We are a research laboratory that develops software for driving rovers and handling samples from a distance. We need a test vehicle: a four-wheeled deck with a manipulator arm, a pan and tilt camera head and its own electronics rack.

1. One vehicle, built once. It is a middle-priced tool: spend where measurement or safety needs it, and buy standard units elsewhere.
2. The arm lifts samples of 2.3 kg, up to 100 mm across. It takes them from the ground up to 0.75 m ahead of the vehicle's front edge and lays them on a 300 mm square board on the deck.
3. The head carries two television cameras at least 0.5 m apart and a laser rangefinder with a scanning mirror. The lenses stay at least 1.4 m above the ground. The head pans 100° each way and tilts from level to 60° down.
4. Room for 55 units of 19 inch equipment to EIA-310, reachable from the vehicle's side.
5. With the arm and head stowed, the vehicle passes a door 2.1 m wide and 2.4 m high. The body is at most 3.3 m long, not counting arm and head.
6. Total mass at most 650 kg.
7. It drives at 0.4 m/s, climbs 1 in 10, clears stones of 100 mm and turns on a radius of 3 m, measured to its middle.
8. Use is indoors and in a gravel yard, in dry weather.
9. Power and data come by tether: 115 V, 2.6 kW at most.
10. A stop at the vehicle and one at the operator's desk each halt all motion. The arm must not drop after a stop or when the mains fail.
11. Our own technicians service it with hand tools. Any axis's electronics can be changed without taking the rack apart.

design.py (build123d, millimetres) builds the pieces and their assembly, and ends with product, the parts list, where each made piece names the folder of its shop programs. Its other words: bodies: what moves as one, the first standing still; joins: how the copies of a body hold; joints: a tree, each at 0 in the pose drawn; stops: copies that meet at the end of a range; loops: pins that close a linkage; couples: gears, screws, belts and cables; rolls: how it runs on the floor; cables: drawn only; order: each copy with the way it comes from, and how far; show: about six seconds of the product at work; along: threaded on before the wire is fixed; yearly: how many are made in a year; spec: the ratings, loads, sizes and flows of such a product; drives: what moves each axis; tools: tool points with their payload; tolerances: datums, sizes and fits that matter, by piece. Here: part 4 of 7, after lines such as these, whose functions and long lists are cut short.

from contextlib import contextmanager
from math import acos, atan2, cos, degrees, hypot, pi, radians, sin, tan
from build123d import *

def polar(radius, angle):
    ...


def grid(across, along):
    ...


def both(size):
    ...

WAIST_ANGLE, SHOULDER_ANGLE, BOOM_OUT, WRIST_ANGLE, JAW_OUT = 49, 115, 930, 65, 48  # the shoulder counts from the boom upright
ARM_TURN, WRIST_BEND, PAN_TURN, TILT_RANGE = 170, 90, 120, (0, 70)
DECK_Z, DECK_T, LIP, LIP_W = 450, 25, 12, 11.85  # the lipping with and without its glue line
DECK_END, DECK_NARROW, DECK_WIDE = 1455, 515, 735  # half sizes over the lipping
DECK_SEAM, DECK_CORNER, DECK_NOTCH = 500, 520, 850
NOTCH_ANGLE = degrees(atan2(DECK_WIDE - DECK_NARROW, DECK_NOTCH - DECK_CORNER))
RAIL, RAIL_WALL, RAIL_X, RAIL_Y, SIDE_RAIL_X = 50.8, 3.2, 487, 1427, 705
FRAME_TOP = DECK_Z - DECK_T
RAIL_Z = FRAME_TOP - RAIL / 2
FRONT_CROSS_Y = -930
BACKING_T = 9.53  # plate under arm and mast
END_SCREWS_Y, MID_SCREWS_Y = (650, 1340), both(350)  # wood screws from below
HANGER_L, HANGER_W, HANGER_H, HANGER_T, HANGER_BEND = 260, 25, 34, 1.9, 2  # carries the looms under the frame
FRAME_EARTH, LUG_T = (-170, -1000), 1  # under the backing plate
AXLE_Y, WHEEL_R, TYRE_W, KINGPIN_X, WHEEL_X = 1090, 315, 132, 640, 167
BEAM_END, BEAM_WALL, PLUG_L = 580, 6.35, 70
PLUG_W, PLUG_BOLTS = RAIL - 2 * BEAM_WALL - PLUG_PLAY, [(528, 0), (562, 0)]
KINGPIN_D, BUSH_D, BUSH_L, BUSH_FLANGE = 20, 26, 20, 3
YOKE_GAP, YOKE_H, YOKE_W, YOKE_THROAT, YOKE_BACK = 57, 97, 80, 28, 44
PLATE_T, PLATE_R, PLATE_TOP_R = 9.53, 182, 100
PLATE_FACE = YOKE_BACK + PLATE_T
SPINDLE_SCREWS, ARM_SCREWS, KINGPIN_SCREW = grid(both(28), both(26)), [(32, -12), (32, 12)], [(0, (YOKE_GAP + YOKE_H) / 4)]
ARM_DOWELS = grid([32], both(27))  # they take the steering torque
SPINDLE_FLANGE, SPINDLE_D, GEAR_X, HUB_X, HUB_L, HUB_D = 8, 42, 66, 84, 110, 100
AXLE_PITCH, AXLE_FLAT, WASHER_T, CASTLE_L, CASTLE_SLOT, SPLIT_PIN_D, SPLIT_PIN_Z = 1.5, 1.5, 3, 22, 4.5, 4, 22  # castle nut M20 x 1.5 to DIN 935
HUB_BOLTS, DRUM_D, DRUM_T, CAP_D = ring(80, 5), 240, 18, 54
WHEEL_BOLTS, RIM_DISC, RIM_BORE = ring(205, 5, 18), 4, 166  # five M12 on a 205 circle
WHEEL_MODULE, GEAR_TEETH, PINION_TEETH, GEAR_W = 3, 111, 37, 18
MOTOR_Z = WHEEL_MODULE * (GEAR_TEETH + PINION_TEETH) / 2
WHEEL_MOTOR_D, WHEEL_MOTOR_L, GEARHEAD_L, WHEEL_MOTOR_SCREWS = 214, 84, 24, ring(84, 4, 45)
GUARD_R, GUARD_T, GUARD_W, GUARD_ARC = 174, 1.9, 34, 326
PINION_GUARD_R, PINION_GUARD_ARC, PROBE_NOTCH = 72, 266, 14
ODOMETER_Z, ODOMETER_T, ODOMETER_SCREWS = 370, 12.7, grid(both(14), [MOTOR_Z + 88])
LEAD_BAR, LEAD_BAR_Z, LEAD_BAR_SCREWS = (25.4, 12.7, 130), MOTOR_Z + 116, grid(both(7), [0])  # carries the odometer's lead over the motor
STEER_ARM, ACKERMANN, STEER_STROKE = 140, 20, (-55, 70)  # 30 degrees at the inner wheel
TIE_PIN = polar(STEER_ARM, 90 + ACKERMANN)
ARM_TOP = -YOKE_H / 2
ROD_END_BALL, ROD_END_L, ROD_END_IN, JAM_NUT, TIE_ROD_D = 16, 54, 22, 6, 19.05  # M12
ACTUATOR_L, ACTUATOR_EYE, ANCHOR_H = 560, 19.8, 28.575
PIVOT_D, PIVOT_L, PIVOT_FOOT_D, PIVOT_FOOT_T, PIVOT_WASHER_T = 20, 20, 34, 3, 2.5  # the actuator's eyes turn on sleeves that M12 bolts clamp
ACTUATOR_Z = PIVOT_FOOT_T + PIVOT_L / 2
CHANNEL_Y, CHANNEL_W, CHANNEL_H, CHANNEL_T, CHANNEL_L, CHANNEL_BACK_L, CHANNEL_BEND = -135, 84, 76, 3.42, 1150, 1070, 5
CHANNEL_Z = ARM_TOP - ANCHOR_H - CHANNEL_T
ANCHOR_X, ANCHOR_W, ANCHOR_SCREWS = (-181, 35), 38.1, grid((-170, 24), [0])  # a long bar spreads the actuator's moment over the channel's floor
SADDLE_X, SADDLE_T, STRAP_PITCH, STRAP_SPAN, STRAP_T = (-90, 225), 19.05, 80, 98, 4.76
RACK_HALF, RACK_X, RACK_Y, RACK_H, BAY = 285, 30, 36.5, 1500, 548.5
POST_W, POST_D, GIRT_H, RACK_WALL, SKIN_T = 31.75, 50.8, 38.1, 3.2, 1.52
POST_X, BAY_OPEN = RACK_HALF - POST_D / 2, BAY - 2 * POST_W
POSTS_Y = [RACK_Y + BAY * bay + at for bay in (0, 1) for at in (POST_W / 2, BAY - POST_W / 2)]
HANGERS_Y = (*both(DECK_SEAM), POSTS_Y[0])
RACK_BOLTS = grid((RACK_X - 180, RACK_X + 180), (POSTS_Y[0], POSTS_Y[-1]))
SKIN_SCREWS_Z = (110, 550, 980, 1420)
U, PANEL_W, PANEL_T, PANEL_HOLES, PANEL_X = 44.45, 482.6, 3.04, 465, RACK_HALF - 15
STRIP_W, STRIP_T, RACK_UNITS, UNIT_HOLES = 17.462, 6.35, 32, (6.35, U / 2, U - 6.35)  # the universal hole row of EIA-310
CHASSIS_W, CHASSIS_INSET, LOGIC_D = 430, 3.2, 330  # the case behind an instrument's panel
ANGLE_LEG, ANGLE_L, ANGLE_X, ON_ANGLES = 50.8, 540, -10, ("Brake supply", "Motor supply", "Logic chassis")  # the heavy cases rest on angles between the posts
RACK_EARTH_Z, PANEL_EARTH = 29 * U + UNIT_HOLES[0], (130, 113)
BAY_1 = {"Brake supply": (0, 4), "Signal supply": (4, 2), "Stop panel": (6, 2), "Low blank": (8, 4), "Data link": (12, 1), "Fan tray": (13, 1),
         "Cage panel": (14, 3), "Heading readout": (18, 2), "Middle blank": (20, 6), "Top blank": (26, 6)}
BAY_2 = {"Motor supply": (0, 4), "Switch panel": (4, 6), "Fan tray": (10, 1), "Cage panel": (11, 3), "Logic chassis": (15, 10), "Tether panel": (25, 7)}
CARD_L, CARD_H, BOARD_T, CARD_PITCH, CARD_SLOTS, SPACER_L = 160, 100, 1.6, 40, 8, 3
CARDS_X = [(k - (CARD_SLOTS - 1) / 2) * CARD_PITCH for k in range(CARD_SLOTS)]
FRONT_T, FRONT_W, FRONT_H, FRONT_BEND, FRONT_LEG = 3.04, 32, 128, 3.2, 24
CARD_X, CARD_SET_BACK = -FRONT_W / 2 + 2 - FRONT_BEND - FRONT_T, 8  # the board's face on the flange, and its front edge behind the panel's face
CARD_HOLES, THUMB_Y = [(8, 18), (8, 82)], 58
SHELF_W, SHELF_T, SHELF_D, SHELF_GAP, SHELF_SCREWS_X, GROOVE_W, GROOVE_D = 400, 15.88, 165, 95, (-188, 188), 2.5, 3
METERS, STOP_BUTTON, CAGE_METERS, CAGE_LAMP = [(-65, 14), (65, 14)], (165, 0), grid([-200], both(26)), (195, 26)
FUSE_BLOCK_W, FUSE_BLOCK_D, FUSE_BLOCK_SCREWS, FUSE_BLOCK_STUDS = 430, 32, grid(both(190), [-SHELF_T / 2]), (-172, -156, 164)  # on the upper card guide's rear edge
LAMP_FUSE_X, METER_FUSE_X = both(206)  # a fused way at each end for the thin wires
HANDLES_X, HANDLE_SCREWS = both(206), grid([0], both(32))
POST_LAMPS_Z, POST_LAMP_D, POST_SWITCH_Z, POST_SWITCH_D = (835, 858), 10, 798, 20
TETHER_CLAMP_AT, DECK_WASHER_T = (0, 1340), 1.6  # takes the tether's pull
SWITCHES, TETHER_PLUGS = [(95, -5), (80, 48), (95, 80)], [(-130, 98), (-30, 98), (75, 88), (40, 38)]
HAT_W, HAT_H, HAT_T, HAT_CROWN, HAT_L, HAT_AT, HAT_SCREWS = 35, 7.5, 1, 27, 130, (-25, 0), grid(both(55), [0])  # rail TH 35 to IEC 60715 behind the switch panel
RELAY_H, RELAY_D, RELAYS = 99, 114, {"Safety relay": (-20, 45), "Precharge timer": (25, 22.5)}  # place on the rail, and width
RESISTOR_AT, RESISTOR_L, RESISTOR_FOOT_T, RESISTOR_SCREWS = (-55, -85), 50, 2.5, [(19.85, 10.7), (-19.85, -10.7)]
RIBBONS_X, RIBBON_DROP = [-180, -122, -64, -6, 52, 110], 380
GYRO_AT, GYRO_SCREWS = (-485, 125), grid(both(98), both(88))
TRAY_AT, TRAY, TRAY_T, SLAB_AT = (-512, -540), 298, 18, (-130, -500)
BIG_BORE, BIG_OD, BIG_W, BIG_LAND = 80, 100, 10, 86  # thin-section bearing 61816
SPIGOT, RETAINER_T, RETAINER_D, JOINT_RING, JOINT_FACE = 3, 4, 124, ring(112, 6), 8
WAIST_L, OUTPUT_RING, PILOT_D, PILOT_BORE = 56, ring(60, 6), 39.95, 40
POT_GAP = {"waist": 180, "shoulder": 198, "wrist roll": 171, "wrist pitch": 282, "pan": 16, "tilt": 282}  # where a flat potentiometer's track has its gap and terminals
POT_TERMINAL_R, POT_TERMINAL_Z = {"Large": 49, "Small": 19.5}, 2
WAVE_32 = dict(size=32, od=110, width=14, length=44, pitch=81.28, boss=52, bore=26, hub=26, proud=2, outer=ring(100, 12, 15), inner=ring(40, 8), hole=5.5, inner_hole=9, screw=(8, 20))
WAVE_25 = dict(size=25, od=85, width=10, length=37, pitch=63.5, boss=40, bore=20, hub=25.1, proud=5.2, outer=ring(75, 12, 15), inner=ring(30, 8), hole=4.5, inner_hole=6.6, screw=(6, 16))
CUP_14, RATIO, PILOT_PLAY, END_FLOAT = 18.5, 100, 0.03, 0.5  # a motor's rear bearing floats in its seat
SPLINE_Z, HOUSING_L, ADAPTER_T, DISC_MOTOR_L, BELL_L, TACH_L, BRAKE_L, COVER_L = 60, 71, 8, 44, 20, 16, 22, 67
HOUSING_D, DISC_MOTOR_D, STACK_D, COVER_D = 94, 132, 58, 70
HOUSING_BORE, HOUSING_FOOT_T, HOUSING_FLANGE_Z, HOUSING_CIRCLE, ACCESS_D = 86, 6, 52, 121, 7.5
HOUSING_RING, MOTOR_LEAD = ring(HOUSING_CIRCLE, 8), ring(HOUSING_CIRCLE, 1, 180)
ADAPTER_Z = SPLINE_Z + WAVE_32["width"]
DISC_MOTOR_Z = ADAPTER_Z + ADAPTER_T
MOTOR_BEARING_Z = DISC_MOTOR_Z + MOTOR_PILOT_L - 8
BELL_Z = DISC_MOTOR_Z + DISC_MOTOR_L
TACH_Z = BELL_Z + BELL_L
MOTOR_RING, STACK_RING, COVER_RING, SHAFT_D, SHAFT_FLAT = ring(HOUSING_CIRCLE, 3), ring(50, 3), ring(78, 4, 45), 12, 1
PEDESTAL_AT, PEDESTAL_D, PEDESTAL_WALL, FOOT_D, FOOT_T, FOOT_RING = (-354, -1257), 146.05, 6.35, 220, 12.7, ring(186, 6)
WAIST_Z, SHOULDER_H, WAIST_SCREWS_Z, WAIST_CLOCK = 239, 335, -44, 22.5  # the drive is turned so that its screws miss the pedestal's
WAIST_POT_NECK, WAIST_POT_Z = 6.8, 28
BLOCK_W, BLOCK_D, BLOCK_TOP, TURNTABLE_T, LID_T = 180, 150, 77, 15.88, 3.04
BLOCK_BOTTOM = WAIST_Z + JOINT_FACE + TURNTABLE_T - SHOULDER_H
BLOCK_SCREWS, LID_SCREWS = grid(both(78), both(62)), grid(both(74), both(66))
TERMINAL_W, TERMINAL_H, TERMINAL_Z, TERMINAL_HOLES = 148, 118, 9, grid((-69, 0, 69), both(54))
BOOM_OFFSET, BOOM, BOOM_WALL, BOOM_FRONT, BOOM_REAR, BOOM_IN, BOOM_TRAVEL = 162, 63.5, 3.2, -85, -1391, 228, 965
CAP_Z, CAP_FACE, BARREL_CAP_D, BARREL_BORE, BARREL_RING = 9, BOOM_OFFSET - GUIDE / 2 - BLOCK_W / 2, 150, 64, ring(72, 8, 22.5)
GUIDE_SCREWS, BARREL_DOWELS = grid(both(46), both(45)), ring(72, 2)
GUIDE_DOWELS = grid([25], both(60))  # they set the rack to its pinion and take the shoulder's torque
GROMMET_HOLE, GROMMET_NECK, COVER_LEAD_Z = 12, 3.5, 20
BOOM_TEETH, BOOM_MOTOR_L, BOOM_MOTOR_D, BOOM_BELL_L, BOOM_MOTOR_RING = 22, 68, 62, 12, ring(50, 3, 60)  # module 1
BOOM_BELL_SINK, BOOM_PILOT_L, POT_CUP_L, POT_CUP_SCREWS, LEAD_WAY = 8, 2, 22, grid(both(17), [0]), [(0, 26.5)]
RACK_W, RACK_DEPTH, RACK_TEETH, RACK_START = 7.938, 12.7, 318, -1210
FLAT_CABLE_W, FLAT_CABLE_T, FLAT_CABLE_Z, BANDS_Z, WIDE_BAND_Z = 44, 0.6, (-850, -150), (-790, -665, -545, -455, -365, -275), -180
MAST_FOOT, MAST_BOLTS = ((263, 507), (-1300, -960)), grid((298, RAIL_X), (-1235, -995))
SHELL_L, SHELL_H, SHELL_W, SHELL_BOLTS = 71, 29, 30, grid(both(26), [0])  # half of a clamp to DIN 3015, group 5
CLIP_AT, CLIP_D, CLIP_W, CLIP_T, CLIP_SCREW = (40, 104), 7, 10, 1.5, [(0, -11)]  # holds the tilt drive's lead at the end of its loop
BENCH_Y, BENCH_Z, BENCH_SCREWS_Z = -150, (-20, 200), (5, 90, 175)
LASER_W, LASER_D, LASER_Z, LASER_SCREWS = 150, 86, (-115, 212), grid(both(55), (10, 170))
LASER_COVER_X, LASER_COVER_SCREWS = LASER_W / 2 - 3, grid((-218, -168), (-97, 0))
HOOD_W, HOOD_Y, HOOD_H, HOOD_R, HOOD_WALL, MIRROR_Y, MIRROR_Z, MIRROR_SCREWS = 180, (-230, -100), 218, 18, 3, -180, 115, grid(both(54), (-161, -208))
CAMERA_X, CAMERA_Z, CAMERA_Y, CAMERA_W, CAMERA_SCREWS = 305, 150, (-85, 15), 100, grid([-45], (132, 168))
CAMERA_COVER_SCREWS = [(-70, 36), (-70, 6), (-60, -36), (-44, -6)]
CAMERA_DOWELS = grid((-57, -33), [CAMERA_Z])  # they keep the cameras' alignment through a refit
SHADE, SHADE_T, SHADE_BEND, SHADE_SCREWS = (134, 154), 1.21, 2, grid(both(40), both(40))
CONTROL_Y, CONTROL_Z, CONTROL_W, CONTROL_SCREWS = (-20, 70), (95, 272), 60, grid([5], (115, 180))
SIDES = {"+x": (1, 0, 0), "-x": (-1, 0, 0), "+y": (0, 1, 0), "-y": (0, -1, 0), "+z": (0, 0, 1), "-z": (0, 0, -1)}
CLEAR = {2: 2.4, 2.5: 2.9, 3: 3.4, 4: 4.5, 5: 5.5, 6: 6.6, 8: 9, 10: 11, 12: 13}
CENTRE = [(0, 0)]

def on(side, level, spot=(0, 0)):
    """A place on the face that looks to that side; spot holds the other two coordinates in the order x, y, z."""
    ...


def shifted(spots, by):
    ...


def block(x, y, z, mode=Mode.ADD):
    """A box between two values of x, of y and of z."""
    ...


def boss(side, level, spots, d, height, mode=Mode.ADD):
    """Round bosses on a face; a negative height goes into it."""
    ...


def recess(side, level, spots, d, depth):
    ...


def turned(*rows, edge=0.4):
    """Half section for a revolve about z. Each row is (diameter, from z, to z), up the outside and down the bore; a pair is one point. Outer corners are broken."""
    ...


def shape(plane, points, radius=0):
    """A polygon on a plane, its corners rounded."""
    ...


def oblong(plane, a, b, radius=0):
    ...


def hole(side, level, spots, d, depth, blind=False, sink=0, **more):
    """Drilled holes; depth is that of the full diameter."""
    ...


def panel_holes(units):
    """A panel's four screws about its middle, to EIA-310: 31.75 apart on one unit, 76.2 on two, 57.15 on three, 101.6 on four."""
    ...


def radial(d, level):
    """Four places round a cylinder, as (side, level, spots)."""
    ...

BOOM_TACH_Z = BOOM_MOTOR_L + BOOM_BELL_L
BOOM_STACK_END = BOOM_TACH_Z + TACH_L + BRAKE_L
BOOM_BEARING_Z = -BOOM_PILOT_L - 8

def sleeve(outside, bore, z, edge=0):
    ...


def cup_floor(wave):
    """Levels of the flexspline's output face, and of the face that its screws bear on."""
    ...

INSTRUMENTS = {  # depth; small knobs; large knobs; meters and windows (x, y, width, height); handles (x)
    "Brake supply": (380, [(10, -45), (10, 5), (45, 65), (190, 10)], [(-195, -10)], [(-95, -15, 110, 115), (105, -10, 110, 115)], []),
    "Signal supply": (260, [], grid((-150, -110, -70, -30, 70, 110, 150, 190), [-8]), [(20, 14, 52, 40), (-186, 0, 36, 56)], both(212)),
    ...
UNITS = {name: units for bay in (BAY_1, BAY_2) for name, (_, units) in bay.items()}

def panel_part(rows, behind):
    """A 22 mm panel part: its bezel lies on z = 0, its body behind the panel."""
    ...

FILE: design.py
def make_fuse_block():
    """In the card guide's frame: a fused way behind each card, the studs of its bars beside them, and a way for thin wires at each end."""
    back = SHELF_D + FUSE_BLOCK_D
    with BuildPart() as fuses:
        block(both(FUSE_BLOCK_W / 2), (SHELF_D, back), (-SHELF_T, 0))
        for x in CARDS_X:
            block((x - 10, x + 10), (back, back + 8), (3 - SHELF_T, -3))
        for x in (LAMP_FUSE_X, METER_FUSE_X):
            block((x - 7, x + 7), (back, back + 8), (3 - SHELF_T, -3))
        boss("+y", back, grid(FUSE_BLOCK_STUDS, [-SHELF_T / 2]), 12, 14)
        recess("+y", back, FUSE_BLOCK_SCREWS, CLEAR[4], FUSE_BLOCK_D)
    return fuses.part


def make_hat_rail():
    """Its crown lies on z = 0."""
    with BuildPart() as rail:
        block(both(HAT_L / 2), both(HAT_CROWN / 2), (0, HAT_H))
        block(both(HAT_L / 2), both(HAT_W / 2), (HAT_H - HAT_T, HAT_H))
        block(both(HAT_L / 2), both(HAT_CROWN / 2 - HAT_T), (HAT_T, HAT_H), Mode.SUBTRACT)
        recess("-z", 0, HAT_SCREWS, CLEAR[5], HAT_T)
    return rail.part


def make_relay(name):
    """z = 0 lies on the rail's lips, behind which its two catches snap."""
    half, lip, under = RELAYS[name][1] / 2, HAT_W / 2, -HAT_T - 0.05
    with BuildPart() as relay:
        block(both(half), both(RELAY_H / 2), (0, RELAY_D - 30))
        block(both(half), both(RELAY_H / 2 - 20), (0, RELAY_D))
        for way in both(1):
            catch = [(lip + 0.05, 0), (lip + 0.05, under), (lip - 0.5, under), (lip + 0.6, -5), (lip + 1.6, -5), (lip + 1.6, 0)]
            extrude(shape(Plane.YZ, [(way * y, z) for y, z in catch]), half, both=True)
    return relay.part


def make_precharge_resistor():
    with BuildPart() as resistor:
        block(both(RESISTOR_L / 2), both(14.5), (0, RESISTOR_FOOT_T))
        block(both(RESISTOR_L / 2), both(6), (0, 15))
        boss("+x", -RESISTOR_L / 2 - 10, [(0, 8)], 2, RESISTOR_L + 20)  # terminals
        recess("-z", 0, RESISTOR_SCREWS, CLEAR[3], RESISTOR_FOOT_T)
    return resistor.part


def make_ribbon_reel():
    return panel_part([(92, 0, 26), (84, 30)], 20)


def make_panel_nut():
    return sleeve(29, 22, (0, 6))


def make_thumb_screw():
    with BuildPart() as screw:
        revolve(turned((3, -6, 0), (6, 0, 8), (11, 8, 15), (0, 15, -6), edge=0.3), Axis.Z)
    return screw.part


def make_gyrocompass():
    with BuildPart() as gyro:
        extrude(oblong(Plane.XY, both(110), both(100), 10), 10)
        extrude(oblong(Plane.XY.offset(10), both(82), both(74), 12), 160)
        boss("+z", 170, CENTRE, 136, 80)
        extrude(oblong(Plane.XY.offset(170), (-84, -56), (-92, 74), 4), 122)
        boss("-y", -74, [(-20, 72), (52, 62)], 34, 30)
        block((-42, 12), (-84, -60), (172, 206))
        hole("+z", 10, GYRO_SCREWS, 5.5, 10, sink=10)
    return gyro.part


def make_clamp_shell(bore):
    """Its joint lies on z = 0; the cables run along y."""
    with BuildPart() as shell:
        extrude(oblong(Plane.XY, both(SHELL_L / 2), both(SHELL_W / 2), 4), SHELL_H)
        recess("+y", SHELL_W / 2, CENTRE, bore, SHELL_W)
        recess("-z", 0, SHELL_BOLTS, CLEAR[6], SHELL_H)
    return shell.part


def make_lead_clip():
    """The lead runs along x."""
    middle = CLIP_D / 2 + CLIP_T
    with BuildPart() as clip:
        block(both(CLIP_W / 2), (CLIP_SCREW[0][1] - 5, 0), (0, 2 * CLIP_T))
        boss("+x", -CLIP_W / 2, [(0, middle)], 2 * middle, CLIP_W)
        recess("+x", CLIP_W / 2, [(0, middle)], CLIP_D, CLIP_W)
        recess("-z", 0, CLIP_SCREW, CLEAR[4], 2 * CLIP_T)
    return clip.part


def make_rangefinder():
    front = BENCH_Y - LASER_D
    with BuildPart() as laser:
        block(both(LASER_W / 2), (front, BENCH_Y), LASER_Z)
        for way in both(1):  # sunk side covers
            extrude(oblong(Plane.YZ.offset(way * LASER_W / 2), (front + 6, BENCH_Y - 6), (LASER_Z[0] + 6, 20), 4), -way * 3, mode=Mode.SUBTRACT)
        boss("+x", LASER_W / 2, [(front + 24, 122)], 30, 26)
        recess("+z", LASER_Z[1], [(0, MIRROR_Y)], 40, 6)
        recess("+y", BENCH_Y, LASER_SCREWS, 6, 14)
        recess("+z", LASER_Z[1], MIRROR_SCREWS, 4, 12)
        for side, level in zip(("-x", "+x"), both(LASER_COVER_X)):
            recess(side, level, LASER_COVER_SCREWS, 4, 10)
    return laser.part


def make_mirror_base():
    """z = 0 lies on the hood's bracket, on the beam."""
    with BuildPart() as base:
        extrude(oblong(Plane.XY, both(60), (-34, 24), 6), 5)
        revolve(turned((56, 5, 30), (46.1, 30, 18), (36, 18, 5)), Axis.Z)
        recess("-z", 0, CENTRE, 36, 5)
        boss("+z", 5, [(0, 42)], 34, 46)  # stepping motor
        recess("-z", 0, shifted(MIRROR_SCREWS, (0, -MIRROR_Y)), CLEAR[4], 5)
    return base.part


def make_mirror_gimbal():
    with BuildPart() as gimbal:
        revolve(turned((46, 18.1, 56), (36, 56, 18.1), edge=0), Axis.Z)
        block(both(48), both(24), (56, 62))
        for way in both(1):
            block((way * 42, way * 48), both(10), (62, MIRROR_Z + 10))
        boss("-x", -48, [(0, MIRROR_Z)], 30, 20)
        recess("+z", 62, CENTRE, 36, 6)
        recess("+x", 48, [(0, MIRROR_Z)], 6.1, 96)
    return gimbal.part


def make_mirror():
    with BuildPart() as mirror:
        extrude(oblong(Plane.XY, both(36), both(45), 14), 3, both=True)
        boss("-x", 47.9, CENTRE, 6, 95.8)
        for side, level in (("+x", 36), ("-x", -36)):
            boss(side, level, CENTRE, 10, 5.9)
    return mirror.part


def make_camera():
    """x = 0 and z = 0 lie on the lens's axis; either side takes the arm's screws."""
    front, back = CAMERA_Y
    with BuildPart() as camera:
        extrude(oblong(Plane.XZ.offset(-back), both(CAMERA_W / 2), both(CAMERA_W / 2), 8), back - front)
        extrude(shape(Plane.YZ.offset(-9), [(back - 4, 40), (back - 4, 78), (front + 8, 112), (front + 2, 100), (front + 2, 40)], 4), 18)  # handle
        extrude(shape(Plane.YZ.offset(-9), [(back - 18, 50), (back - 18, 68), (front + 16, 92), (front + 16, 50)]), 18, mode=Mode.SUBTRACT)
        recess("-y", front, SHADE_SCREWS, 3, 9)
        for side, level in zip(("-x", "+x"), both(CAMERA_W / 2)):
            recess(side, level, shifted(CAMERA_SCREWS, (0, -CAMERA_Z)), 6, 16)
            recess(side, level, shifted(CAMERA_DOWELS, (0, -CAMERA_Z)), 4.02, 7)
            recess(side, level, CAMERA_COVER_SCREWS, 3, 10)
            recess(side, level, CAMERA_COVER_SCREWS, 7, 2)
    return camera.part


def make_camera_lens():
    with BuildPart() as lens:
        revolve(turned((50, 0, 12), (60, 12, 42), (52, 42, 37), (0, 39, 0), edge=0.6), Axis.Z)
    return lens.part


def make_camera_control():
    """x = 0 lies on its middle."""
    with BuildPart() as unit:
        extrude(oblong(Plane.XY.offset(CONTROL_Z[0]), both(CONTROL_W / 2), CONTROL_Y, 3), CONTROL_Z[1] - CONTROL_Z[0])
        for side, level in zip(("-x", "+x"), both(CONTROL_W / 2)):
            recess(side, level, CONTROL_SCREWS, 5, 12)
    return unit.part


def make_camera_control_panel():
    with BuildPart() as front:
        extrude(oblong(Plane.XY.offset(CONTROL_Z[1]), both(CONTROL_W / 2), CONTROL_Y, 3), 4)
        boss("+z", CONTROL_Z[1] + 4, grid([0], (0, 26, 52)), 18, 24)
    return front.part


def make_flat_cable():
    with BuildPart() as cable:
        block(both(FLAT_CABLE_W / 2), (0, FLAT_CABLE_T), FLAT_CABLE_Z)
    return cable.part


def make_ribbon_connector():
    with BuildPart() as connector:
        extrude(oblong(Plane.XY, both(FLAT_CABLE_W / 2 + 4), (-10, 0), 1), 9)
    return connector.part


def make_cable_band(width):
    with BuildPart() as band:
        block(both(FLAT_CABLE_W / 2 + 0.5), (FLAT_CABLE_T, FLAT_CABLE_T + 0.4), both(width / 2))
    return band.part


def make_sample_tray():
    with BuildPart() as tray:
        extrude(oblong(Plane.XY, both(TRAY / 2), both(TRAY / 2), 4), TRAY_T)
    return tray.part


def make_rock(width, depth, height):
    corners = [(-0.5, -0.2), (-0.25, -0.5), (0.3, -0.45), (0.5, 0.05), (0.25, 0.5), (-0.35, 0.4)]
    with BuildPart() as rock:
        loft([shape(Plane.XY.offset(z * height), [((x * f + lean) * width, y * f * depth) for x, y in corners]) for z, f, lean in ((0, 0.9, 0), (0.35, 1, 0), (0.85, 0.8, -0.04), (1, 0.5, -0.06))], ruled=True)
    return rock.part


def make_rock_slab():
    with BuildPart() as slab:
        extrude(shape(Plane.XY, [(-70, -146), (10, -150), (74, -140), (70, 20), (52, 150), (-60, 142), (-76, -10)], 12), 50)
        chamfer(slab.edges().group_by(Axis.Z)[-1], 7)
    return slab.part


# ---------------------------------------------------------------- assembly: each piece's place and body, in the order of work
# Nuts have a nylon insert. Screws in tapped holes of drives, knuckles, hubs, arm and head go in with thread locker, which the joins leave out
places, bodies, order = {}, {"frame": []}, [[]]
joins, joints, couples, loops, drives, stops = [], [], [], [], [], []
FLIP = Rot(180, 0, 0)


def point(place, *at):
    return [round(v, 4) for v in (place * Pos(*at)).position]


def heading(place, side="+z"):
    way = SIDES.get(side, side)
    return [round(v, 7) for v in (place * Pos(*way)).position - place.position]


def copy(name, place, body):
    places.setdefault(name, []).append(place)
    bodies.setdefault(body, []).append(f"{name}-{len(places[name])}")
    return bodies[body][-1]


def copies(piece, name):
    return [place * piece for place in places[name]]


def step(labels, place, side, travel):
    order[-1].append({"put": labels, "from": heading(place, side), "travel": travel})
    return labels


def put(name, place, body, side="+z", travel=60, **joined):
    """Fits one piece from that side of its own frame; weld, glue, press, snap or rests name what it is joined to."""
    label = step([copy(name, place, body)], place, side, travel)[0]
    joins.extend([label, other, how] for how, others in joined.items() for other in others)
    return label


def unit(place, side, travel, *parts):
    """Fits the parts (name, body) of one bought unit."""
    return step([copy(name, place, body) for name, body in parts], place, side, travel)


def fasten(name, frame, side, level, spots, body, travel, sideways):
    """sideways: they first come in from that side of the frame, or from "outside" of their circle."""
    labels = [copy(name, frame * on(side, level, spot), body) for spot in spots]
    for label, spot in zip(labels, spots if sideways else []):
        way = tuple(Vector(spot).normalized()) if sideways == "outside" else sideways
        order[-1].append({"put": [label], "path": [[round(v * far, 4) for v in heading(frame, leg)] for leg, far in ((side, travel), (way, 130))]})
    return labels if sideways else step(labels, frame, side, travel)


def screws(kind, m, length, frame, side, level, spots, body, travel=None, sideways=None):
    return fasten(f"{kind} M{m}x{length}", frame, side, level, spots, body, travel or length + 2, sideways)


def nuts(kind, m, frame, side, level, spots, body, travel=25, sideways=None):
    return fasten(f"{kind} M{m}", frame, side, level, spots, body, travel, sideways)


def dowels(d, frame, side, level, spots, body, into):
    """Dowels that are pressed half way into a face."""
    pins = [copy(f"Dowel {d}x{3 * d}", frame * on(side, level, spot) * Pos(0, 0, -1.5 * d), body) for spot in spots]
    joins.extend([pin, into, "press"] for pin in step(pins, frame, side, 2 * d))


def bearing(size, place, inner, outer, side="+z", travel=40):
    return unit(place, side, travel, (f"Bearing {size} inner ring", inner), (f"Bearing {size} outer ring", outer))


@contextmanager
def aside(name, place, side, travel):
    """What is fitted within is built on the bench first, and goes on as one."""
    order.append([])
    yield
    steps = order.pop()
    order[-1].append({"group": name, "steps": steps})
    step(["@" + name], place, side, travel)


def joint(name, parent, moves, place, side="+z", kind="hinge", **more):
    joints.append({"name": name, "type": kind, "on": parent, "moves": moves, "at": point(place, 0, 0, 0), "axis": heading(place, side), **more})


def follower(name, parent, place, leader, ratio, between, side="+z", **more):
    """A rotor or gear that is a body of its own, and turns with another joint."""
    joint(name, parent, name, place, side)
    couples.append({"follows": name, "drive": leader, "ratio": ratio, "between": between, **more})


def earth(place, body, turns, length):
    """A screw of its own for one or two earth lugs, on a toothed washer that bites through the paint."""
    put("Toothed washer", place, body, travel=15)
    for k, turn in enumerate(turns, 1):
        put("Earth lug", place * Pos(0, 0, k * LUG_T) * Rot(0, 0, turn), body, travel=15)
    if length:
        screws("Cap screw", 5, length, place, "+z", (len(turns) + 1) * LUG_T, CENTRE, body)


def fit_clamp(name, place, length):
    """Two shells, screwed down round cables."""
    put(name, place * FLIP, "frame", "-z")
    put(name, place, "frame")
    screws("Cap screw", 6, length, place, "+z", SHELL_H, SHELL_BOLTS, "frame")


def drive(name, by, rated, peak, speed, brake=True):
    drives.append({"joint": name, "by": by, "rated": rated, "peak": peak, "speed": speed, "brake": brake})


def meshing(direction, teeth, pinion_teeth):
    """The turn of a pinion that stands in that direction from a gear with a tooth on +x."""
    return Rot(0, 0, (direction * (1 + teeth / pinion_teeth) + 180 + 180 / pinion_teeth) % (360 / pinion_teeth))


def rack_ratio(teeth):
    """Degrees of a pinion of module 1 for each millimetre of its rack."""
    return 360 / (pi * teeth)


# ---------------------------------------------------------------- assembly: frame, axles and deck
AXLES = {"front": Pos(0, -AXLE_Y, WHEEL_R), "rear": Pos(0, AXLE_Y, WHEEL_R) * Rot(0, 0, 180)}
DECK, wheels, wheel_frames = Pos(0, 0, DECK_Z), [], {}


def weld_frame():
    level = Pos(0, 0, RAIL_Z)
    rails = [put("Long rail", level * Pos(-RAIL_X, 0) * Rot(0, 0, 90), "frame"), put("Mast rail", level * Pos(RAIL_X, 0) * Rot(0, 0, -90), "frame")]
    ends = [put("End rail", level * Rot(0, 0, turn) * Pos(0, RAIL_Y), "frame", weld=rails) for turn in (180, 0)]
    cross = [put("Cross member", level * Pos(0, y), "frame", weld=rails) for y in (FRONT_CROSS_Y, *both(DECK_SEAM), POSTS_Y[0], POSTS_Y[-1])]
    put("Backing plate", Pos(0, 0, FRAME_TOP - BACKING_T), "frame", weld=[*rails, ends[0], cross[0]])
    for y, member in zip(HANGERS_Y, cross[1:]):
        put("Loom hanger", Pos(0, y, FRAME_TOP - RAIL - HANGER_H), "frame", "-z", weld=[member])
    for way, rail in zip(both(1), rails):
        arms = [put("Outrigger", level * Pos(way * (RAIL_X + SIDE_RAIL_X) / 2, y), "frame", weld=[rail]) for y in both(DECK_SEAM)]
        put("Side rail", level * Pos(way * SIDE_RAIL_X, 0) * Rot(0, 0, 90), "frame", weld=arms)
    for way, axle in zip(both(1), AXLES.values()):
        risers = [put("Riser", Pos(x, way * AXLE_Y, WHEEL_R + RAIL / 2) * Rot(0, -90, 0), "frame", "-x", weld=[rail]) for x, rail in zip(both(RAIL_X), rails)]
        beam = put("Axle beam", axle, "frame", "-z", weld=risers)
        for x in SADDLE_X:
            put("Channel saddle", axle * Pos(x, 0, CHANNEL_Z + CHANNEL_H), "frame", "-z", weld=[beam])


def fit_knuckle(name, pin):
    """Kingpin block, yoke, back plate, stub axle and wheel motor."""
    body, side = f"{name} knuckle", pin * on("+x", 0)
    with aside(f"{name} kingpin block", pin, "+x", PLUG_L + 20):
        end = put("Kingpin block", pin, "frame")
        for turn in (Rot(), FLIP):
            put("Kingpin bush", pin * turn * Pos(0, 0, RAIL / 2), "frame", press=[end])
    bolts = shifted(PLUG_BOLTS, (-KINGPIN_X, 0))
    screws("Bolt", 10, 65, pin, "+z", RAIL / 2, bolts, "frame")
    nuts("Lock nut", 10, pin, "-z", -RAIL / 2, bolts, "frame")
    dowels(8, pin, "-z", ARM_TOP, ARM_DOWELS, body, put("Knuckle yoke", pin, body, "+x"))
    put("Kingpin", pin * Pos(0, 0, ARM_TOP), body, travel=YOKE_H + 15)
    screws("Set screw", 6, 16, pin, "-x", 0.02 - KINGPIN_D / 2 - 16, KINGPIN_SCREW, body, sideways="+z")
    joint(f"{name} kingpin", "frame", body, pin, range=[-35, 35])
    motor = side * Pos(0, MOTOR_Z, YOKE_BACK)
    rotor = motor * meshing(90, GEAR_TEETH, PINION_TEETH) * Rot(0, 0, 28 * 360 / PINION_TEETH)  # its set screw faces the gap in the guard
    with aside(f"{name} back plate", side, "+z", 60):
        plate = put("Back plate", side * Pos(0, 0, YOKE_BACK), body)
        put("Gear guard", side * Pos(0, 0, PLATE_FACE) * Rot(0, 0, 90 + (360 - GUARD_ARC) / 2), body, weld=[plate])
        put("Pinion guard", side * Pos(0, MOTOR_Z, PLATE_FACE) * Rot(0, 0, 90 - PINION_GUARD_ARC / 2), body, weld=[plate])
        pair = step([copy("Wheel motor", motor, body), copy("Wheel motor shaft", rotor, f"{name} pinion")], motor, "-z", 60)
        screws("Sunk screw", 8, 25, motor, "+z", PLATE_T, WHEEL_MOTOR_SCREWS, body)
        pinion = put("Wheel pinion", rotor * Pos(0, 0, GEAR_X - YOKE_BACK), f"{name} pinion")
        screws("Set screw", 5, 10, rotor, "+x", 22.5, [(0, GEAR_X - YOKE_BACK - 5.5)], f"{name} pinion", 110)
        if name.startswith("rear"):
            with aside(f"{name} odometer", side, "+y", 60):
                put("Odometer bracket", side * Pos(0, 0, PLATE_FACE), body)
                put("Lead bar", side * Pos(0, LEAD_BAR_Z, PLATE_FACE), body, "-z")
                screws("Sunk screw", 4, 20, side * Pos(0, LEAD_BAR_Z), "+z", PLATE_FACE + ODOMETER_T, LEAD_BAR_SCREWS, body)
                put("Odometer", side * Pos(0, ODOMETER_Z, PLATE_FACE + ODOMETER_T), body)
                put("Odometer nut", side * Pos(0, ODOMETER_Z, PLATE_FACE) * FLIP, body, travel=15)
            screws("Cap screw", 5, 20, side, "+z", PLATE_FACE + ODOMETER_T, ODOMETER_SCREWS, body)
    put("Stub axle", side * Pos(0, 0, PLATE_FACE), body)
    screws("Sunk screw", 8, 30, side, "+z", PLATE_FACE + SPINDLE_FLANGE, SPINDLE_SCREWS, body)
    wheel_frames[name] = side
    return pair, pinion, motor


def fit_wheel(name, pair, pinion, motor):
    body, wheel, side, face = f"{name} knuckle", f"{name} wheel", wheel_frames[name], HUB_X + HUB_L
    with aside(f"{name} hub", side, "+z", 170):
        hub = put("Wheel hub", side * Pos(0, 0, HUB_X), wheel)
        for seat in (side * Pos(0, 0, HUB_X), side * Pos(0, 0, face) * FLIP):
            joins.append([unit(seat, "-z", 30, ("Wheel bearing cone", body), ("Wheel bearing cup", wheel))[1], hub, "press"])
        gear = put("Wheel gear", side * Pos(0, 0, GEAR_X), wheel, "-z")
        screws("Sunk screw", 8, 35, side, "-z", GEAR_X, HUB_BOLTS, wheel)
    put("Axle washer", side * Pos(0, 0, face), body)
    put("Castle nut", side * Pos(0, 0, face + WASHER_T), body, travel=40)
    put("Split pin", side * Pos(0, 0, face + SPLIT_PIN_Z), body, "+y", 40)
    drum = put("Wheel drum", side * Pos(0, 0, face), wheel)
    screws("Sunk screw", 8, 50, side, "+z", face + DRUM_T + 15, HUB_BOLTS, wheel)
    put("Hub cap", side * Pos(0, 0, face + DRUM_T + 15), wheel, press=[drum])
    tyre = unit(side * Pos(0, 0, WHEEL_X), "+z", 170, ("Rim", wheel), ("Tyre", wheel))[1]
    put("Tyre valve", side * Pos(*polar(176, 0), WHEEL_X), wheel, press=[tyre.replace("Tyre", "Rim")])  # its rubber foot snaps into the rim
    screws("Bolt", 12, 20, side, "+z", face + DRUM_T + RIM_DISC, WHEEL_BOLTS, wheel)
    joint(wheel, body, wheel, side * Pos(0, 0, WHEEL_X))
    follower(f"{name} pinion", body, motor, wheel, -GEAR_TEETH / PINION_TEETH, [pinion, gear])
    drive(wheel, pair, 80, 145, 90)
    wheels.append([wheel, tyre])


def clamp_pivot(place, length, body):
    top = PIVOT_FOOT_T + PIVOT_L
    put("Pivot washer", place * Pos(0, 0, top), body, travel=10)
    screws("Bolt", 12, length, place, "+z", top + PIVOT_WASHER_T, CENTRE, body)


def fit_steering(end, axle, pins):
    """The actuator pushes the arm of the first knuckle; the tie rod takes the second along."""
    case, rod, tie = f"{end} actuator", f"{end} actuator rod", f"{end} tie rod"
    eye, nose = (axle * Pos(x, -STEER_ARM, ARM_TOP) for x in (KINGPIN_X - ACTUATOR_L, KINGPIN_X))
    with aside(f"{end} steering channel", axle, "-z", 110):
        put("Steering channel", axle * Pos(0, CHANNEL_Y, CHANNEL_Z), "frame")
        put("Actuator anchor", eye * Pos(0, 0, -ANCHOR_H), "frame", travel=90)
        screws("Cap screw", 8, 16, eye, "-z", -ANCHOR_H - CHANNEL_T, ANCHOR_SCREWS, "frame")
        put("Pivot sleeve", eye, "frame")
        pair = step([copy("Steering actuator", eye * Pos(0, 0, ACTUATOR_Z), case), copy("Steering actuator rod", nose * Pos(0, 0, ACTUATOR_Z), rod)], axle, "+z", 90)
        clamp_pivot(eye, 50, "frame")
    for x, y in grid(SADDLE_X, both(STRAP_PITCH / 2)):
        strap = axle * Pos(x + y, CHANNEL_Y, CHANNEL_Z - PLATE_T)
        put("Channel strap", strap, "frame", "-z")
        screws("Bolt", 8, 100, strap, "-z", 0, grid([0], both(STRAP_SPAN / 2)), "frame")
    first, second = (f"{name} knuckle" for name in pins)
    put("Pivot sleeve", nose, first, "-z", 30)
    for (name, pin), level in zip(pins.items(), (Pos(0, 0, ARM_TOP - PLATE_T), Pos(0, 0, ARM_TOP) * FLIP)):
        step([copy("Steering arm", pin * level, f"{name} knuckle")], pin, "-z", 40)
        screws("Cap screw", 8, 25, pin, "-z", ARM_TOP - PLATE_T, ARM_SCREWS, f"{name} knuckle")
    clamp_pivot(nose, 55, first)
    nuts("Lock nut", 12, nose, "-z", -PLATE_T, CENTRE, first)
    middle = axle * Pos(0, TIE_PIN[1], ARM_TOP + ROD_END_BALL / 2)
    balls = [middle * Rot(0, 0, turn) * Pos(-KINGPIN_X - TIE_PIN[0], 0) for turn in (180, 0)]
    with aside(tie, axle, "+y", 120):
        put("Tie rod", middle * Rot(0, 90, 0), tie)
        for ball, body in zip(balls, (first, second)):
            with aside(f"{body} rod end", ball, "-x", 40):
                unit(ball, "+z", 30, ("Rod end", tie), ("Rod end ball", body))
                nuts("Thin nut", 12, ball, "+x", ROD_END_L - ROD_END_IN - JAM_NUT, CENTRE, tie, 40)
    for ball, body in zip(balls, (first, second)):
        screws("Bolt", 12, 45, ball, "+z", ROD_END_BALL / 2, CENTRE, body)
        nuts("Lock nut", 12, ball, "-z", -ROD_END_BALL / 2 - PLATE_T, CENTRE, body)
    joint(f"{end} actuator eye", "frame", case, eye, range=[-5, 5])
    joint(f"{end} steering", case, rod, nose * Pos(0, 0, ACTUATOR_Z), "+x", "slide", range=list(STEER_STROKE))
    joint(f"{end} tie rod end", first, tie, balls[0], range=[-40, 40])
    loops.extend({"between": between, "at": point(at, 0, 0, 0), "axis": [0, 0, 1]} for between, at in (([rod, first], nose), ([tie, second], balls[1])))
    drive(f"{end} steering", pair, 2500, 4000, 15)


def fit_axle(end, axle):
    sides = ("left", "right") if end == "front" else ("right", "left")
    pins = {f"{end} {side}": axle * Rot(0, 0, turn) * Pos(KINGPIN_X, 0) for side, turn in zip(sides, (0, 180))}
    motors = {name: fit_knuckle(name, pin) for name, pin in pins.items()}
    fit_steering(end, axle, pins)
    for name, parts in motors.items():
        fit_wheel(name, *parts)


def lay_deck():
    step([copy("Frame sleeve", Pos(*spot, FRAME_TOP), "frame") for spot in RACK_BOLTS + MAST_BOLTS[2:]], Pos(), "+z", 60)
    front, middle, rear = (put(f"{name} deck", Pos(0, 0, FRAME_TOP), "frame") for name in ("Front", "Middle", "Rear"))
    step([copy("Deck sleeve", Pos(*spot, FRAME_TOP), "frame") for spot in RACK_BOLTS + MAST_BOLTS + shifted(FOOT_RING, PEDESTAL_AT)], Pos(), "+z", 30)
    earth(on("-z", FRAME_TOP - BACKING_T, FRAME_EARTH), "frame", [-90], 10)
    under = grid(both(RAIL_X), [way * y for y in END_SCREWS_Y for way in both(1)]) + grid((*both(RAIL_X), *both(SIDE_RAIL_X)), MID_SCREWS_Y)
    step([copy("Wood screw 5x70", on("-z", FRAME_TOP - RAIL, spot), "frame") for spot in under], Pos(), "-z", 72)
    for turn, start, end in ((0, rear, front), (180, front, rear)):
        half, back = Pos(0, 0, DECK_Z - DECK_T / 2) * Rot(0, 0, turn), Rot(0, 180, 0)
        for name, at, angle, flip, panel_under in (("End", (-DECK_NARROW, DECK_END), 0, Rot(), start), ("Wheel", (DECK_NARROW, DECK_NOTCH), -90, back, start),
                                                   ("Slant", (DECK_WIDE, DECK_CORNER), NOTCH_ANGLE - 90, back, start), ("Side", (DECK_WIDE, DECK_CORNER), -90, Rot(), middle),
                                                   ("Slant", (DECK_WIDE, -DECK_CORNER), -90 - NOTCH_ANGLE, Rot(), end), ("Wheel", (DECK_NARROW, -DECK_NOTCH), -90, Rot(), end)):
            joins.append([step([copy(f"{name} lipping", half * Pos(at) * Rot(0, 0, angle) * flip, "frame")], half, "+z", 40)[0], panel_under, "glue"])
    return front, middle


# ---------------------------------------------------------------- assembly: rack
RACK, BAYS_Y, cards = DECK * Pos(RACK_X, 0), (RACK_Y + BAY / 2, RACK_Y + 1.5 * BAY), []
SWITCH_POST, TETHER_CLAMP = (POST_X, POSTS_Y[2]), DECK * Pos(*TETHER_CLAMP_AT, SHELL_H)
RACK_EARTH = RACK * on("-x", PANEL_X - STRIP_T, (BAYS_Y[1] + PANEL_HOLES / 2, GIRT_H + RACK_EARTH_Z))


def panel_place(bay, name):
    low, units = (BAY_1, BAY_2)[bay][name]
    return RACK * on("+x", PANEL_X, (BAYS_Y[bay], GIRT_H + (low + units / 2) * U))


def weld_rack():
    levels, posts = (GIRT_H / 2, RACK_H - GIRT_H / 2), {}
    for y in POSTS_Y:
        for x in both(POST_X):
            posts[x, y] = put("Switch post" if (x, y) == SWITCH_POST else "Rack post", RACK * Pos(x, y), "frame", "+y", weld=[posts[x, POSTS_Y[1]]] if y == POSTS_Y[2] else [])
            if x < 0:
                girts = [put("Side girt", RACK * Pos(0, y, z), "frame", "+x", weld=[posts[x, y]]) for z in levels]
        joins.extend([girt, posts[POST_X, y], "weld"] for girt in girts)
        if y in POSTS_Y[::2]:
            bay = POSTS_Y.index(y) // 2
            rows = {x: [put("Front girt", RACK * Pos(x, BAYS_Y[bay], z) * Rot(0, 0, 90), "frame", "+x", weld=[posts[x, y]]) for z in levels] for x in both(POST_X)}
        else:
            joins.extend([girt, posts[x, y], "weld"] for x, row in rows.items() for girt in row)
            for way, post_y in zip(both(1), POSTS_Y[2 * bay:]):
                strip = RACK * Pos(PANEL_X - STRIP_T / 2, BAYS_Y[bay] + way * PANEL_HOLES / 2, GIRT_H) * Rot(0, 0, 90 - 90 * way)
                put(("First", "Second")[bay] + " bay strip", strip, "frame", "-+"[way > 0] + "x", weld=[*rows[POST_X], posts[POST_X, post_y]])
                for low in [low for name, (low, _) in (BAY_1, BAY_2)[bay].items() if name in ON_ANGLES]:
                    angle = RACK * Pos(ANGLE_X, BAYS_Y[bay] + way * BAY_OPEN / 2, GIRT_H + low * U + CHASSIS_INSET - RACK_WALL) * Rot(0, 0, 90 + 90 * way)
                    put("Chassis angle", angle, "frame", "+y", weld=[posts[x, post_y] for x in both(POST_X)])
    put("Top skin", RACK * Pos(0, RACK_Y + BAY, RACK_H), "frame", weld=girts[1:] + rows[POST_X][1:] + [posts[x, POSTS_Y[0]] for x in both(POST_X)])
    put("Header strip", RACK * on("+x", RACK_HALF, (RACK_Y + BAY, levels[1])), "frame", glue=rows[POST_X][1:])


def panel_parts(name, frame, spots):
    for spot in spots:
        put(name, frame * Pos(*spot, PANEL_T), "frame")
        put("Panel nut", frame * Pos(*spot, -6), "frame", "-z")


def fit_stop_circuit(frame):
    """Safety relay, timer and precharge resistor, on the back of the switch panel."""
    hat, resistor = frame * Pos(HAT_AT) * FLIP, frame * Pos(RESISTOR_AT) * FLIP
    rail = put("Hat rail", hat, "frame")
    screws("Button screw", 5, 12, hat, "-z", -PANEL_T, HAT_SCREWS, "frame")
    nuts("Lock nut", 5, hat, "+z", HAT_T, HAT_SCREWS, "frame")
    put("Precharge resistor", resistor, "frame")
    screws("Button screw", 3, 12, resistor, "-z", -PANEL_T, RESISTOR_SCREWS, "frame")
    nuts("Lock nut", 3, resistor, "+z", RESISTOR_FOOT_T, RESISTOR_SCREWS, "frame")
    for name, (x, _) in RELAYS.items():
        put(name, hat * Pos(x, 0, HAT_H), "frame", travel=20, snap=[rail])

def fit_panel(bay, name):
    frame = panel_place(bay, name)
    if name in INSTRUMENTS:
        case = put(name, frame, "frame", travel=INSTRUMENTS[name][0] + 40)
        for size, spots in zip(("Small", "Large"), INSTRUMENTS[name][1:3]):
            if spots:
                joins.extend([knob, case, "press"] for knob in step([copy(f"{size} knob", frame * Pos(*spot, PANEL_T), "frame") for spot in spots], frame, "+z", 20))
    elif name == "Logic chassis":
        case = put(name, frame, "frame", travel=370)
        for k, x in enumerate(RIBBONS_X):
            put(("Short", "Long")[k % 2] + " ribbon cable", frame * Pos(x, 0), "frame", travel=80, press=[case])  # plugged in
    else:
        with aside(f"{name.lower()} {bay + 1}", frame, "+z", SHELF_D + FUSE_BLOCK_D + 60):
            put(name, frame, "frame")
            if name == "Stop panel":
                panel_parts("Panel meter", frame, METERS)
                panel_parts("Stop button", frame, [STOP_BUTTON])
                for x in HANDLES_X:
                    put("Panel handle", frame * Pos(x, 0, PANEL_T), "frame")
                    screws("Button screw", 4, 12, frame * Pos(x, 0), "-z", 0, HANDLE_SCREWS, "frame")
            elif name == "Switch panel":
                panel_parts("Selector switch", frame, SWITCHES)
                fit_stop_circuit(frame)
            elif name == "Tether panel":
                panel_parts("Ribbon reel", frame, TETHER_PLUGS[:1])
                for socket, spot in zip(("Tether socket", "Mains inlet", "Stop loop socket"), TETHER_PLUGS[1:]):
                    panel_parts(socket, frame, [spot])
                screws("Button screw", 5, 16, frame, "+z", PANEL_T, [PANEL_EARTH], "frame")
                earth(frame * on("-z", 0, PANEL_EARTH), "frame", [180, 0], 0)
                nuts("Lock nut", 5, frame, "-z", -3 * LUG_T, [PANEL_EARTH], "frame")
            elif name == "Cage panel":
                panel_parts("Panel meter", frame, CAGE_METERS)
                panel_parts("Pilot lamp", frame, [CAGE_LAMP])
                for which, turn in (("Lower", 0), ("Upper", 180)):
                    put(f"{which} card guide", frame * Rot(0, 0, turn) * Pos(0, -SHELF_GAP / 2) * Rot(-90, 0, 0), "frame", "+y")
                screws("Button screw", 4, 12, frame, "+z", PANEL_T, grid(SHELF_SCREWS_X, both(THUMB_Y)), "frame")
                guide = places["Upper card guide"][-1]
                put("Fuse block", guide, "frame", "+y")
                screws("Cap screw", 4, 40, guide, "+y", SHELF_D + FUSE_BLOCK_D, FUSE_BLOCK_SCREWS, "frame")
    screws("Button screw", 5, 10, frame, "+z", PANEL_T, panel_holes(UNITS[name]), "frame", 90)
    for k, x in enumerate(CARDS_X if name == "Cage panel" else []):
        card = frame * Pos(x + CARD_X - BOARD_T, -CARD_H / 2, PANEL_T - CARD_SET_BACK) * Rot(0, 90, 0)
        with aside(f"amplifier {bay + 1}.{k + 1}", frame, "+z", CARD_L + 40):
            put(("Arm", "Drive")[bay] + " module front", frame * Pos(x, 0, PANEL_T + FRONT_T) * Rot(0, 180, 0), "frame")
            put("Amplifier board", card, "frame", "-z", 20)
            screws("Button screw", 3, 6, card, "-z", 0, CARD_HOLES, "frame")
        step([copy("Thumb screw", frame * Pos(x, y, PANEL_T + FRONT_T), "frame") for y in both(THUMB_Y)], frame, "+z", 10)
        cards.append(card)


def fit_rack():
    with aside("rack", RACK, "+z", 60):
        weld_rack()
        earth(RACK_EARTH, "frame", both(90), 8)
        for name, side, z in [("Post lamp", "+x", z) for z in POST_LAMPS_Z] + [("Start switch", "+x", POST_SWITCH_Z), ("Grommet", "-x", POST_SWITCH_Z)]:
            put(name, RACK * Pos(SWITCH_POST) * on(side, SIDES[side][0] * POST_D / 2, (0, z)), "frame", travel=25, snap=["Switch post-1"])
        step([copy("Girt sleeve", DECK * Pos(spot), "frame") for spot in RACK_BOLTS], DECK, "-z", 50)
        for bay, panels in enumerate((BAY_1, BAY_2)):
            for name in panels:
                fit_panel(bay, name)
    for bolts, side in ((RACK_BOLTS[::2], "-y"), (RACK_BOLTS[1::2], "+y")):
        screws("Bolt", 8, 130, DECK, "+z", GIRT_H, bolts, "frame", sideways=side)
    nuts("Lock nut", 8, Pos(), "-z", FRAME_TOP - RAIL, RACK_BOLTS, "frame", 18)
    for y in BAYS_Y:
        skin = RACK * Pos(-RACK_HALF, y) * Rot(0, 0, -90) * on("-y", 0)
        put("Rear skin", skin, "frame")
        screws("Button screw", 3, 6, skin, "+z", SKIN_T, grid(both((BAY - POST_W) / 2), [z + 20 for z in SKIN_SCREWS_Z[::3]]), "frame")
    for turn, levels in ((0, SKIN_SCREWS_Z), (180, SKIN_SCREWS_Z[:-1])):
        skin = RACK * Pos(0, RACK_Y + BAY) * Rot(0, 0, turn) * on("-y", -BAY)
        put("Side skin", skin, "frame")
        screws("Button screw", 3, 6, skin, "+z", SKIN_T, grid(both(POST_X), levels), "frame")
    bar = RACK * Pos(0, RACK_Y + 2 * BAY + SKIN_T, SKIN_SCREWS_Z[-1])
    put("Tether bar", bar, "frame", "+y")
    screws("Cap screw", 3, 25, bar, "+y", 18, grid(both(POST_X), [0]), "frame")
    fit_clamp("Tether clamp", TETHER_CLAMP, 100)
    under = shifted(SHELL_BOLTS, TETHER_CLAMP_AT)
    fasten("Deck washer", Pos(), "-z", FRAME_TOP, under, "frame", 25, None)
    nuts("Lock nut", 6, Pos(), "-z", FRAME_TOP - DECK_WASHER_T, under, "frame")


# ---------------------------------------------------------------- assembly: what the large joints share
pot_terminals = {}


def flat_pot(name, size, frame, turned_frame, level, fixed, moving, seat, shaft):
    """At the joint's own zero the wiper stands opposite the track's gap, so it never runs over it."""
    gap = Pos(0, 0, level) * Rot(0, 0, POT_GAP[name])
    track, wiper = step([copy(f"{size} potentiometer track", frame * gap, fixed), copy(f"{size} potentiometer wiper", turned_frame * gap * Rot(0, 0, 180), moving)], frame, "+z", 30)
    joins.extend([[track, seat, "glue"], [wiper, shaft, "glue"]])
    pot_terminals[name] = frame * gap * Pos(POT_TERMINAL_R[size], 0, POT_TERMINAL_Z)


def fit_output(name, shaft, frame, turned_frame, length, fixed, moving):
    """The output shaft with its two bearings, which slide into the housing up to a shoulder; then shim, retainer and potentiometer."""
    with aside(f"{name} output", frame, "+z", length + 45):
        spindle = put(shaft, turned_frame, moving)
        for level, side in ((-SPIGOT - BIG_W, "+z"), (SPIGOT + 1 - length, "-z")):
            joins.append([bearing("61816", frame * Pos(0, 0, level), moving, fixed, side, 60)[0], spindle, "press"])
    put("Bearing shim", frame * Pos(0, 0, -SPIGOT), fixed)
    retainer = put("Bearing retainer", frame, fixed)
    screws("Sunk screw", 4, 12, frame, "+z", RETAINER_T, JOINT_RING, fixed)
    flat_pot(name, "Large", frame, turned_frame, RETAINER_T, fixed, moving, retainer, spindle)


def fit_splines(wave, seat, turned_seat, fixed, moving):
    """Circular spline and flexspline of a strain wave set. In the arm, the screws of the next piece hold the circular spline."""
    put(f"Circular spline {wave['size']}", seat, fixed, travel=90)
    if wave is WAVE_25:
        screws("Cap screw", 4, 16, seat, "+z", wave["width"], wave["outer"], fixed, 90)
    cup = put(f"Flexspline {wave['size']}", turned_seat, moving, travel=110)
    screws("Cap screw", *wave["screw"], turned_seat, "+z", cup_floor(wave)[1], wave["inner"], moving, 120)
    return cup


def fit_tail(frame, spun, level, fixed, rotor):
    """Tachometer and brake on the motor's shaft, and the nut that clamps all that turns with it."""
    for name, z in (("Tachometer", level), ("Brake", level + TACH_L)):
        step([copy(f"{name} field", frame * Pos(0, 0, z), fixed), copy(f"{name} rotor", spun * Pos(0, 0, z), rotor)], frame, "+z", 60)
    screws("Cap screw", 3, 45, frame, "+z", level + TACH_L + BRAKE_L, STACK_RING, fixed)
    nuts("Lock nut", 10, spun, "+z", level + TACH_L + BRAKE_L, CENTRE, rotor)


def fit_large_drive(name, shaft, frame, turned_frame, length, fixed, moving, clock=0):
    """Gear housing, output shaft, strain wave set and motor; every screw goes in along the axis."""
    foot, rotor, seat = frame * Rot(0, 0, clock) * Pos(0, 0, -length) * FLIP, f"{name} rotor", Pos(0, 0, SPLINE_Z)
    put("Gear housing", foot, fixed)
    screws("Cap screw", 4, 16, foot, "+z", HOUSING_FOOT_T, HOUSING_RING, fixed, HOUSING_L + 20)
    fit_output(name, shaft, frame, turned_frame, length, fixed, moving)
    cup = fit_splines(WAVE_32, foot * seat, turned_frame * Pos(0, 0, -length) * FLIP * seat, fixed, moving)
    with aside(f"{name} motor shaft", foot, "+z", 60):
        put("Motor shaft", foot, rotor)
        plug = put("Wave generator 32", foot * seat, rotor, travel=150)
        put("Shaft spacer", foot * Pos(0, 0, ADAPTER_Z + WAVE_32["proud"]), rotor, travel=140)
        put("Motor adapter", foot * Pos(0, 0, ADAPTER_Z), fixed, travel=140)
        bearing("6001", foot * Pos(0, 0, MOTOR_BEARING_Z), rotor, fixed, travel=130)
    screws("Sunk screw", 5, 30, foot, "+z", DISC_MOTOR_Z, WAVE_32["outer"], fixed)
    pair = unit(foot * Pos(0, 0, DISC_MOTOR_Z), "+z", 120, ("Disc motor field", fixed), ("Disc motor armature", rotor))
    put("Motor bell", foot * Pos(0, 0, BELL_Z), fixed, travel=80)
    screws("Cap screw", 4, 60, foot, "+z", BELL_Z + 6, MOTOR_RING, fixed)
    bearing("6001", foot * Pos(0, 0, TACH_Z - 8), rotor, fixed, travel=70)
    fit_tail(foot, foot, TACH_Z, fixed, rotor)
    follower(rotor, fixed, frame, name, -RATIO, [plug, cup], unit=True)
    drive(name, pair, 110, 180, 68)  # 1.5 N m through 100 to 1 at 75%; the peak is the amplifier's limit of 15 A
    return foot


# ---------------------------------------------------------------- assembly: arm
PEDESTAL = DECK * Pos(PEDESTAL_AT)
WAIST = PEDESTAL * Pos(0, 0, WAIST_Z)
LINK_1 = PEDESTAL * Pos(0, 0, SHOULDER_H) * Rot(0, 0, WAIST_ANGLE)  # on the shoulder's centre; x points to its motor
LINK_2 = LINK_1 * Pos(-BOOM_OFFSET, 0) * Rot(SHOULDER_ANGLE, 0, 0)  # z runs along the boom
LINK_3 = LINK_2 * Pos(0, 0, BOOM_OUT)  # on the wrist's centre
LINK_5 = LINK_3 * Rot(WRIST_ANGLE, 0, 0)  # z runs along the hand


def fit_board(name, place, holes, body):
    step([copy("Board spacer", place * Pos(spot), body) for spot in holes], place, "+z", 20)
    put(name, place * Pos(0, 0, SPACER_L), body, travel=30)
    screws("Cap screw", 3, 8, place, "+z", SPACER_L + BOARD_T, holes, body)


def fit_waist():
    with aside("pedestal", PEDESTAL, "+z", 60):
        foot = put("Pedestal foot", PEDESTAL, "frame")
        tube = put("Pedestal tube", PEDESTAL, "frame", weld=[foot])
        put("Long grommet", PEDESTAL * on("-x", -PEDESTAL_D / 2, (0, WAIST_POT_Z)), "frame", travel=15, snap=[tube])
    screws("Cap screw", 8, 50, PEDESTAL, "+z", FOOT_T, FOOT_RING, "frame")
    turned_frame = WAIST * Rot(0, 0, WAIST_ANGLE)
    with aside("waist drive", WAIST, "+z", 280):
        put("Waist housing", WAIST, "frame")
        fit_large_drive("waist", "Waist spindle", WAIST, turned_frame, WAIST_L, "frame", "shoulder block", WAIST_CLOCK)
    for face in radial(PEDESTAL_D, WAIST_SCREWS_Z):
        screws("Button screw", 5, 12, WAIST, *face, "frame")
    put("Turntable", turned_frame * Pos(0, 0, JOINT_FACE), "shoulder block")
    screws("Sunk screw", 6, 30, turned_frame, "+z", JOINT_FACE + TURNTABLE_T, OUTPUT_RING, "shoulder block")
    joint("waist", "frame", "shoulder block", WAIST, range=[-ARM_TURN - WAIST_ANGLE, ARM_TURN - WAIST_ANGLE])


def fit_shoulder():
    body, frame, turned_frame = "shoulder block", LINK_1 * on("-x", -BLOCK_W / 2), LINK_2 * on("-x", BOOM_OFFSET - BLOCK_W / 2)
    with aside("shoulder", LINK_1, "+z", 60):
        put("Shoulder block", LINK_1, body)
        foot = fit_large_drive("shoulder", "Shoulder barrel", frame, turned_frame, BLOCK_W, body, "boom guide")
        with aside("brake cover", foot, "+z", COVER_L + 5):
            cover = put("Brake cover", foot * Pos(0, 0, TACH_Z), body)
            put("Grommet", foot * on("-y", -COVER_D / 2, (0, TACH_Z + COVER_LEAD_Z)), body, travel=10, snap=[cover])
        screws("Cap screw", 3, 10, foot, "+z", TACH_Z + 3, COVER_RING, body)
        put("Shoulder lid", LINK_1 * Pos(0, 0, BLOCK_TOP), body)
        screws("Button screw", 4, 8, LINK_1, "+z", BLOCK_TOP + LID_T, LID_SCREWS, body)
        fit_board("Shoulder board", LINK_1 * on("-y", -BLOCK_D / 2, (0, TERMINAL_Z)), TERMINAL_HOLES, body)
    screws("Cap screw", 6, 25, LINK_1, "-z", BLOCK_BOTTOM - TURNTABLE_T, BLOCK_SCREWS, body, sideways="outside")
    joint("shoulder", body, "boom guide", LINK_1, "+x", range=[-ARM_TURN - SHOULDER_ANGLE, ARM_TURN - SHOULDER_ANGLE])
    return turned_frame


def fit_boom_drive(barrel):
    body, rotor, frame = "boom guide", "boom pinion", barrel * Pos(0, 0, CAP_Z - SPIGOT) * FLIP
    spun = frame * Rot(0, 0, rack_ratio(BOOM_TEETH) * ((-BOOM_OUT - RACK_START - pi / 2) % pi))
    dowels(4, barrel, "+z", CAP_Z, BARREL_DOWELS, body, "Shoulder barrel-1")
    with aside("boom drive", barrel, "+z", 190):
        dowels(6, barrel, "+z", CAP_FACE, GUIDE_DOWELS, body, put("Barrel cap", barrel, body))
        bearing("6001", frame * Pos(0, 0, BOOM_BEARING_Z), rotor, body)
        pinion = put("Pinion shaft", spun, rotor, "-z", 150)
        pair = step([copy("Boom motor field", frame, body), copy("Boom motor armature", spun, rotor)], frame, "+z", 140)
        put("Boom bell", frame * Pos(0, 0, BOOM_MOTOR_L), body, travel=70)
        screws("Cap screw", 4, 80, frame, "+z", BOOM_TACH_Z - BOOM_BELL_SINK, BOOM_MOTOR_RING, body)
        bearing("6001", frame * Pos(0, 0, BOOM_TACH_Z - 8), rotor, body, travel=70)
        fit_tail(frame, spun, BOOM_TACH_Z, body, rotor)
        put("Potentiometer cup", frame * Pos(0, 0, BOOM_STACK_END), body)
        screws("Cap screw", 3, 30, frame, "+z", BOOM_STACK_END + POT_CUP_L, POT_CUP_SCREWS, body)
        shaft = unit(frame * Pos(0, 0, BOOM_STACK_END + POT_CUP_L) * FLIP, "-z", 30, ("Boom potentiometer", body), ("Boom potentiometer shaft", rotor))[1]
        joins.append([shaft, pinion, "glue"])
    screws("Sunk screw", 4, 20, barrel, "+z", CAP_FACE, BARREL_RING, body)
    return frame, pinion, pair
